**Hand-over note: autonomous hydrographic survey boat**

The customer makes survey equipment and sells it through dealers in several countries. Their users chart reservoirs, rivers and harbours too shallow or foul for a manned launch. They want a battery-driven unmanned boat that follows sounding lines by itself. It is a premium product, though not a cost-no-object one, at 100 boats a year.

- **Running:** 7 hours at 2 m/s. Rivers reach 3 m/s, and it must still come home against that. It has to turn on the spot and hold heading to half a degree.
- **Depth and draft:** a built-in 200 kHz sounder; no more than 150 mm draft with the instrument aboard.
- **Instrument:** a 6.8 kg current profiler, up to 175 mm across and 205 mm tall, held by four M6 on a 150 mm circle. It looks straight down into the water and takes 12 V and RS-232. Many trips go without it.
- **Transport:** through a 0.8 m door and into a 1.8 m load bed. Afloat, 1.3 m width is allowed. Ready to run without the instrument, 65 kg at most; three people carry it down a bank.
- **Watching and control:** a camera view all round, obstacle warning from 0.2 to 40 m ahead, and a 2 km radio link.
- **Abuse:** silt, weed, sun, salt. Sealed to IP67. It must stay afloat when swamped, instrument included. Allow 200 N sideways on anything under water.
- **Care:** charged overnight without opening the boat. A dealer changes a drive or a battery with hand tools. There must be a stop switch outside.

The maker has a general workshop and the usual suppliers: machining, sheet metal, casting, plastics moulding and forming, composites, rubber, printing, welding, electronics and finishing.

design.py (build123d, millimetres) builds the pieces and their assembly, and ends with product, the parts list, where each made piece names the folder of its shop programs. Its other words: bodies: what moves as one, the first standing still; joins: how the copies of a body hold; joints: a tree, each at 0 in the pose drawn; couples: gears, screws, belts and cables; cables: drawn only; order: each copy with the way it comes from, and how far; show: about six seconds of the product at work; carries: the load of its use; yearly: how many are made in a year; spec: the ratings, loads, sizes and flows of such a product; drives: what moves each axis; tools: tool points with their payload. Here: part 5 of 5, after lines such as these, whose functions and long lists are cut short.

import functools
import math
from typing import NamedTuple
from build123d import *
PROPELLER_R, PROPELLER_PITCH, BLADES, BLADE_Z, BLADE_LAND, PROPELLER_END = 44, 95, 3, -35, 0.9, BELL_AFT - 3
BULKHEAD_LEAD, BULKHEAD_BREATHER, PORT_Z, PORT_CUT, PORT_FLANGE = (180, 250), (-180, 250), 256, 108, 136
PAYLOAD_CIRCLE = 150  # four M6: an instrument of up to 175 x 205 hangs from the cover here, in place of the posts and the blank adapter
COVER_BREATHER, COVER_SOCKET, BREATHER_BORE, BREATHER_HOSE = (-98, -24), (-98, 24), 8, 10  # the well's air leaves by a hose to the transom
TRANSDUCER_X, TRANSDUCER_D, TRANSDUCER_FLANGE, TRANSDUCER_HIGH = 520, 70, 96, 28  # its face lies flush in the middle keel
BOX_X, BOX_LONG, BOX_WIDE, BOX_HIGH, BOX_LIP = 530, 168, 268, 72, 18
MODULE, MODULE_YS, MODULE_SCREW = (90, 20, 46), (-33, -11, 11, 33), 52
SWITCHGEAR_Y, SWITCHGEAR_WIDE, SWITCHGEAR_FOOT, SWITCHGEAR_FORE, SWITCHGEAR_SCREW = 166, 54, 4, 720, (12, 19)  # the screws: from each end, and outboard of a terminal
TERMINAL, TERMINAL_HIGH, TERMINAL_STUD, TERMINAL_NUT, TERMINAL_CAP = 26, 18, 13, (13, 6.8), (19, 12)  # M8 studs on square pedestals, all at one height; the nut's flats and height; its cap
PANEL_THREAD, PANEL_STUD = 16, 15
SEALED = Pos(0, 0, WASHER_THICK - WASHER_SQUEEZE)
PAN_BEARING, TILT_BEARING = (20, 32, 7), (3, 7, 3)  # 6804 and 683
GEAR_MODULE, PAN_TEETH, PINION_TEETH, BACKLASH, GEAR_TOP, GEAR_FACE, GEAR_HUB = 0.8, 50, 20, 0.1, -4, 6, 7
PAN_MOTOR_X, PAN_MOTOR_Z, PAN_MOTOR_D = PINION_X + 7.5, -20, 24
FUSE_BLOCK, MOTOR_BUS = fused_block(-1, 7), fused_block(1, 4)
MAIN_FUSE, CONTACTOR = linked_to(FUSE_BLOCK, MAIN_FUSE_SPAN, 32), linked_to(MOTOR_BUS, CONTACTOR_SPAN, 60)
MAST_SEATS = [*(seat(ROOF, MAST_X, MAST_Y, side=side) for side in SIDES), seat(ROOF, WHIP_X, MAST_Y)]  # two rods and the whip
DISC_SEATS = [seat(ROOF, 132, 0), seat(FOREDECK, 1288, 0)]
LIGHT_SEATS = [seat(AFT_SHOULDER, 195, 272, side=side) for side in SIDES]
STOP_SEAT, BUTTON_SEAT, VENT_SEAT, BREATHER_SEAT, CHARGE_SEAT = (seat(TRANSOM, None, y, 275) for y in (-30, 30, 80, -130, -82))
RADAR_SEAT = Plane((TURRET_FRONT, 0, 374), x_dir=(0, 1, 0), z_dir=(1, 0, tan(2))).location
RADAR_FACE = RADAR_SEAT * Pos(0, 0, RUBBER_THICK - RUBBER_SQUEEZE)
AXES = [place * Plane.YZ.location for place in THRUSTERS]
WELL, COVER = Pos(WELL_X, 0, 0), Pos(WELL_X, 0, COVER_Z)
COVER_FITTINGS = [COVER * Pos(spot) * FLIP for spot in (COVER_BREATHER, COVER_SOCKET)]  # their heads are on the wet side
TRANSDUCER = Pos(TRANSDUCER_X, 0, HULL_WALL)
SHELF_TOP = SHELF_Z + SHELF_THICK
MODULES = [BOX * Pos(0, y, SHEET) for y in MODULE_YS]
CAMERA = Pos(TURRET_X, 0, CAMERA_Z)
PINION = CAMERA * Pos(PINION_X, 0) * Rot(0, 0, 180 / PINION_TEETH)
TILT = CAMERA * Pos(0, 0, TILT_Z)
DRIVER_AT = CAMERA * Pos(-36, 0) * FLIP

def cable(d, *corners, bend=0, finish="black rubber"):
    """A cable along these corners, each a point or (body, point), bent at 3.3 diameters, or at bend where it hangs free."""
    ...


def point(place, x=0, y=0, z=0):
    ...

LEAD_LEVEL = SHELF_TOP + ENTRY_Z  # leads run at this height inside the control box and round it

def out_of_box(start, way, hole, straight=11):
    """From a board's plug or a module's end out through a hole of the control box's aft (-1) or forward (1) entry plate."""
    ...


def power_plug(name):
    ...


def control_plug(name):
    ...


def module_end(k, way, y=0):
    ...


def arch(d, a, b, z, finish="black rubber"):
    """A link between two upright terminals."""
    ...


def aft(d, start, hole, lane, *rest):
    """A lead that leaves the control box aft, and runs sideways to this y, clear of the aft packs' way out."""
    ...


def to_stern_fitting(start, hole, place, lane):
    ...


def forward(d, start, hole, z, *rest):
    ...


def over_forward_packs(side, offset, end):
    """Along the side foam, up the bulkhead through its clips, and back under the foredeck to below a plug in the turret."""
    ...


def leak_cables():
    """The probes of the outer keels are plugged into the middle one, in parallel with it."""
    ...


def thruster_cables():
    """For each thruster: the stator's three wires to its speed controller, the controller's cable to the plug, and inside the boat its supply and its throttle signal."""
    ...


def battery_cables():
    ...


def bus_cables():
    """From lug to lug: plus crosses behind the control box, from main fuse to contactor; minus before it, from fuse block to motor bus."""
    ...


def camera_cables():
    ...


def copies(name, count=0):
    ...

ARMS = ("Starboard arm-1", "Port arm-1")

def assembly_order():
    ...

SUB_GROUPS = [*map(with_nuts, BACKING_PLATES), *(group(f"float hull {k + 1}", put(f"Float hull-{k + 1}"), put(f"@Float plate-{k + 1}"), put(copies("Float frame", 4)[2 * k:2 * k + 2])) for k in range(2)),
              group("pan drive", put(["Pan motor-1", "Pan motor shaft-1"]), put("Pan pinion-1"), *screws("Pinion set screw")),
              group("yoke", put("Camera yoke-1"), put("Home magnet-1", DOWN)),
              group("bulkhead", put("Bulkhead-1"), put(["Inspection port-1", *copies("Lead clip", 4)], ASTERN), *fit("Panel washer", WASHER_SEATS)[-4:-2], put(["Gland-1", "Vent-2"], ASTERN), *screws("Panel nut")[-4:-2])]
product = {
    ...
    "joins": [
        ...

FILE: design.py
        *([name, f"Float hull-{k + 1}", "glue"] for k in range(2) for name in (ARMS[k], f"Float plate-{k + 1}")), *([f"Float foam-{k + 1}", ARMS[k // 2], "glue"] for k in range(4)),
        *([f"Float frame-{k + 1}", name, "glue"] for k in range(4) for name in (f"Float plate-{k // 2 + 1}", f"Float hull-{k // 2 + 1}", ARMS[k // 2])),
        *([f"Saddle pad-{n}", f"Saddle-{n}", "glue"] for n in (1, 2)), ["Well tube-1", "Well collar-1", "glue"], ["Well flange-1", "Well tube-1", "glue"],
        *([name, "Hatch-1", "glue"] for name in ("Hatch seal-1", "Hatch frame-1")),
        *([f"Battery strap-{n}", f"Battery tray-{n}", "tie"] for n in (1, 2)),  # drawn tight by its cam buckle
        *([f"Stator-{n}", f"Stator base-{n}", "glue"] for n in range(1, 5)), *([name, f"Stator base-{k // 3 + 1}", "glue"] for k, name in enumerate(copies("Lead bush", 12))),
        *([name, f"Stator base-{k // 2 + 1}", "press"] for k, name in enumerate(copies("Sleeve", 8))),
        *([f"Thrust washer-{k + 1}", f"Stator base-{k // 2 + 1}", "glue"] for k in range(8)), *([f"Thrust washer-{2 * n}", f"Stator-{n}", "glue"] for n in range(1, 5)),
        *([f"Thrust runner-{k + 1}", f"{('Collar', 'Rotor')[k % 2]}-{k // 2 + 1}", "glue"] for k in range(8)),
        *([name, f"Duct-{k // 4 + 1}", "press"] for k, name in enumerate(copies("Insert"))),  # melted in with a hot tip
        *([name, "Control box-1", "press"] for name in copies("Clinch nut") + copies("Module nut") + copies("Stand-off")), *([name, "Control box-1", "snap"] for name in copies("Cable entry", 2)),
        *([f"Terminal cap-{n}", f"Terminal nut-{n}", "press"] for n in range(1, 9)),
        ["Pan bearing outer ring-1", "Camera base-1", "press"], ["Pan bearing inner ring-1", "Pan hub-1", "press"], ["Camera driver-1", "Camera base-1", "glue"],
        ["Slip ring-1", "Pan hub-1", "glue"], ["Slip ring shaft-1", "Ring stay-1", "glue"],
        ["Tilt bearing outer ring-1", "Camera yoke-1", "glue"], ["Tilt pin-1", "Camera head-1", "glue"], ["Tilt bearing inner ring-1", "Tilt pin-1", "press"],
        ["Camera module-1", "Camera head-1", "glue"], ["Tilt motor shaft-1", "Camera head-1", "glue"], ["Home sensor-1", "Camera base-1", "glue"], ["Home magnet-1", "Camera yoke-1", "glue"],
    ],
    "joints": [
        *({"name": f"propeller {k + 1}", "type": "hinge", "on": "boat", "moves": f"propeller {k + 1}", "at": list(point(axis, z=BLADE_Z)), "axis": [1, 0, 0]} for k, axis in enumerate(AXES)),
        {"name": "camera pan", "type": "hinge", "on": "boat", "moves": "camera yoke", "at": list(point(CAMERA, z=PAN_BEARING[2] / 2)), "axis": [0, 0, 1]},
        {"name": "pan pinion", "type": "hinge", "on": "boat", "moves": "pan pinion", "at": list(point(PINION, z=PAN_MOTOR_Z)), "axis": [0, 0, 1]},
        {"name": "camera tilt", "type": "hinge", "on": "camera yoke", "moves": "camera head", "at": list(point(TILT)), "axis": [0, -1, 0], "range": [-15, 75]},
    ],
    "couples": [{"follows": "pan pinion", "drive": "camera pan", "ratio": -PAN_TEETH / PINION_TEETH, "between": ["Pan pinion-1", "Pan gear-1"]}],
    "drives": [
        *({"joint": f"propeller {n}", "by": [f"Stator-{n}", f"Rotor-{n}"], "rated": 1.7, "peak": 2.6, "speed": 33000, "brake": False} for n in range(1, 5)),  # 5500 rpm
        {"joint": "camera pan", "by": ["Pan motor-1", "Pan motor shaft-1"], "rated": 0.07, "peak": 0.1, "speed": 30, "brake": False},
        {"joint": "camera tilt", "by": ["Tilt motor-1", "Tilt motor shaft-1"], "rated": 0.015, "peak": 0.025, "speed": 45, "brake": False},
    ],
    "tools": [{"on": "Well cover-1", "at": list(point(COVER)), "payload_kg": 6.8}],
    # Battery bus: six packs of 29 V (25 to 33.6), 3 kWh, in parallel, each by 2 x 6 mm2 through its 60 A fuse in the fuse block. They also take back what the motors return in braking.
    # Charging: 33.6 V, 20 A from a charger ashore, by the capped socket on the transom and 2 x 4 mm2 to the fuse block's 30 A way; the packs stay aboard.
    # Each thruster, at 82 per cent for motor and controller and on a 25 V bus, draws 48 A at its rated torque and 73 A at its peak; all four 191 A and 292 A. Its controller allows the peak for 10 s, then holds 48 A.
    # Motor rail: by copper links and 50 mm2 silicone cable through the 300 A main fuse and the 350 A contactor to the motor bus; 2 x 8 mm2 from a 60 A fuse there to each 80 A socket, and on by the plug and
    #   2 x 8 mm2 in the outside cable to the 100 A speed controller in the thruster's nose; 3 x 4 mm2 to the stator. The motors have no brake and no encoder: the controllers read back-EMF.
    # Control supply: 29 V, 2 A, from the fuse block's 5 A way to the power board, which the power button wakes. It makes two rails of 12 V, 3 A, and 5 V, 1 A.
    # Core 12 V, 1.9 A: by the link to the control board, whose plugs feed sounder, router, radio and RTK receiver; and through a resettable fuse the contactor's coil in series with the stop button,
    #   which so cuts all four drives. The coil has one winding and no economiser, so it pulls in on the 0.5 A that it holds with.
    # Deck 12 V, 1.7 A, each branch through its own resettable fuse: side lights, radar (CAN), payload socket (RS-232) and the camera driver, which runs the pan stepper and its home sensor,
    #   and through the slip ring the tilt stepper and the camera module. The video goes by Ethernet from the camera driver to the router.
    # 5 V: control board (3.3 V there) and the three leak sensors. Each throttle signal leaves the board through an optocoupler, and reaches its speed controller by the socket's two signal pins,
    #   neither of which touches the board's ground: no motor current can return that way.
    # Coaxial leads: both GNSS antennas and the whip to the receiver, the long rod to the router, the short rod to the radio, the transducer to the sounder.
    # The ties that hold the leads inside the hull are left out
    "cables": [
        *thruster_cables(), *battery_cables(), *bus_cables(), *camera_cables(), *leak_cables(),
        cable(4, *out_of_box(power_plug("supply"), 1, 0, 5), (634, -SWITCHGEAR_Y + 14, LEAD_LEVEL + 22), (662, -SWITCHGEAR_Y + 14, LEAD_LEVEL + 22), (662, -SWITCHGEAR_Y + 14, SHELF_TOP + FUSE_BLOCK.high)),
        aft(4, power_plug("coil"), 4, SWITCHGEAR_Y, (CONTACTOR.fore - CONTACTOR.long + TERMINAL, SWITCHGEAR_Y, LEAD_LEVEL)),
        arch(3.5, power_plug("link"), control_plug("link"), LEAD_LEVEL + 12, "grey rubber"),
        *(arch(4, control_plug(name), point(module, control_plug(name).X / 2 - BOX_X / 2, 0, MODULE[2]), SHELF_TOP + BOX_HIGH - 8, "grey rubber") for name, module in zip(("sounder", "router", "radio", "receiver"), MODULES)),
        *(to_stern_fitting(power_plug(name), hole, place, lane) for name, hole, place, lane in (("stop", 3, STOP_SEAT, -172), ("button", 2, BUTTON_SEAT, -178), ("light 1", 0, LIGHT_SEATS[0], -198), ("light 2", 1, LIGHT_SEATS[1], 198))),
        *(to_stern_fitting(module_end(k, -1, y), hole, place, lane) for k, y, hole, place, lane in ((1, -5, 6, MAST_SEATS[0], -184), (2, -5, 7, MAST_SEATS[1], 172), (3, -5, 8, DISC_SEATS[0], 178), (3, 0, 9, MAST_SEATS[2], 184))),
        cable(5, *out_of_box(module_end(0, -1, 1), -1, 5), (426, -32, 66), (TRANSDUCER_X, 0, 66), point(TRANSDUCER, z=TRANSDUCER_HIGH)),
        forward(5, control_plug("payload"), 12, 250, point(COVER_FITTINGS[1], z=-45), point(COVER_FITTINGS[1] * SEALED, z=-PANEL_STUD)),
        forward(5, control_plug("radar"), 13, 226, (700, 189, 222), *over_forward_packs(1, -3, point(RADAR_SEAT, z=-29)), point(RADAR_SEAT, z=-29), point(RADAR_FACE)),
        forward(5, control_plug("camera"), 14, 220, (690, 195, 222), *over_forward_packs(1, 3, point(DRIVER_AT)), point(DRIVER_AT, z=10)),
        cable(5, module_end(1, 1), (594, -11, LEAD_LEVEL), (594, -80, LEAD_LEVEL), (634, -80, LEAD_LEVEL), (634, -80, 232), (700, -192, 234),
              *over_forward_packs(-1, 0, point(DRIVER_AT, 0, 8)), point(DRIVER_AT, 0, 8, 10), finish="blue rubber"),  # Ethernet
        cable(4, module_end(3, 1), (594, 33, LEAD_LEVEL), (594, 64, LEAD_LEVEL), (634, 64, LEAD_LEVEL), (634, 64, 234), (690, 206, 228), (1020, 206, 222), (1110, *BULKHEAD_LEAD), (1220, *BULKHEAD_LEAD),
              point(DISC_SEATS[1], z=-50), point(DISC_SEATS[1] * SEALED, z=-PANEL_STUD)),
        cable(BREATHER_HOSE, point(COVER_FITTINGS[0] * SEALED, z=-PANEL_STUD), point(COVER_FITTINGS[0], z=-58), (670, -164, 265), (200, -164, 270), point(BREATHER_SEAT, z=-PANEL_STUD - 50),
              point(BREATHER_SEAT * SEALED, z=-PANEL_STUD), finish="clear"),  # the well's breather hose
    ],
    "order": SUB_GROUPS + assembly_order(),
    "show": [
        {"move": {f"propeller {n}": 1440 * way for n, way in zip(range(1, 5), (-1, -1, 1, 1))}, "seconds": 2, "steady": True},
        {"move": {"camera pan": -120, "camera tilt": 45, **{f"propeller {n}": 2160 * way for n, way in zip(range(1, 5), (-1, -1, 1, 1))}}, "seconds": 1.5},
        {"move": {"camera pan": 120, "camera tilt": -10, **{f"propeller {n}": turn for n, turn in zip(range(1, 5), (-3240, -3240, 1080, 1080))}}, "seconds": 2},
        {"move": {"camera pan": 0, "camera tilt": 0}, "seconds": 1},
    ],
    "carries": [{"on": ["Well cover-1"], "newtons": 67}],
    # The mass ready to run is an estimate; watts is the mean draw at 2 m/s
    "spec": {"size": [1530, None, None], "grams": 48000, "volts": 29, "watts": 430, "ip": 67, "run_hours": 7, "use": "boat, outdoor, wet",
             "mates": [["Well cover-1", f"PCD {PAYLOAD_CIRCLE}"]]},
}
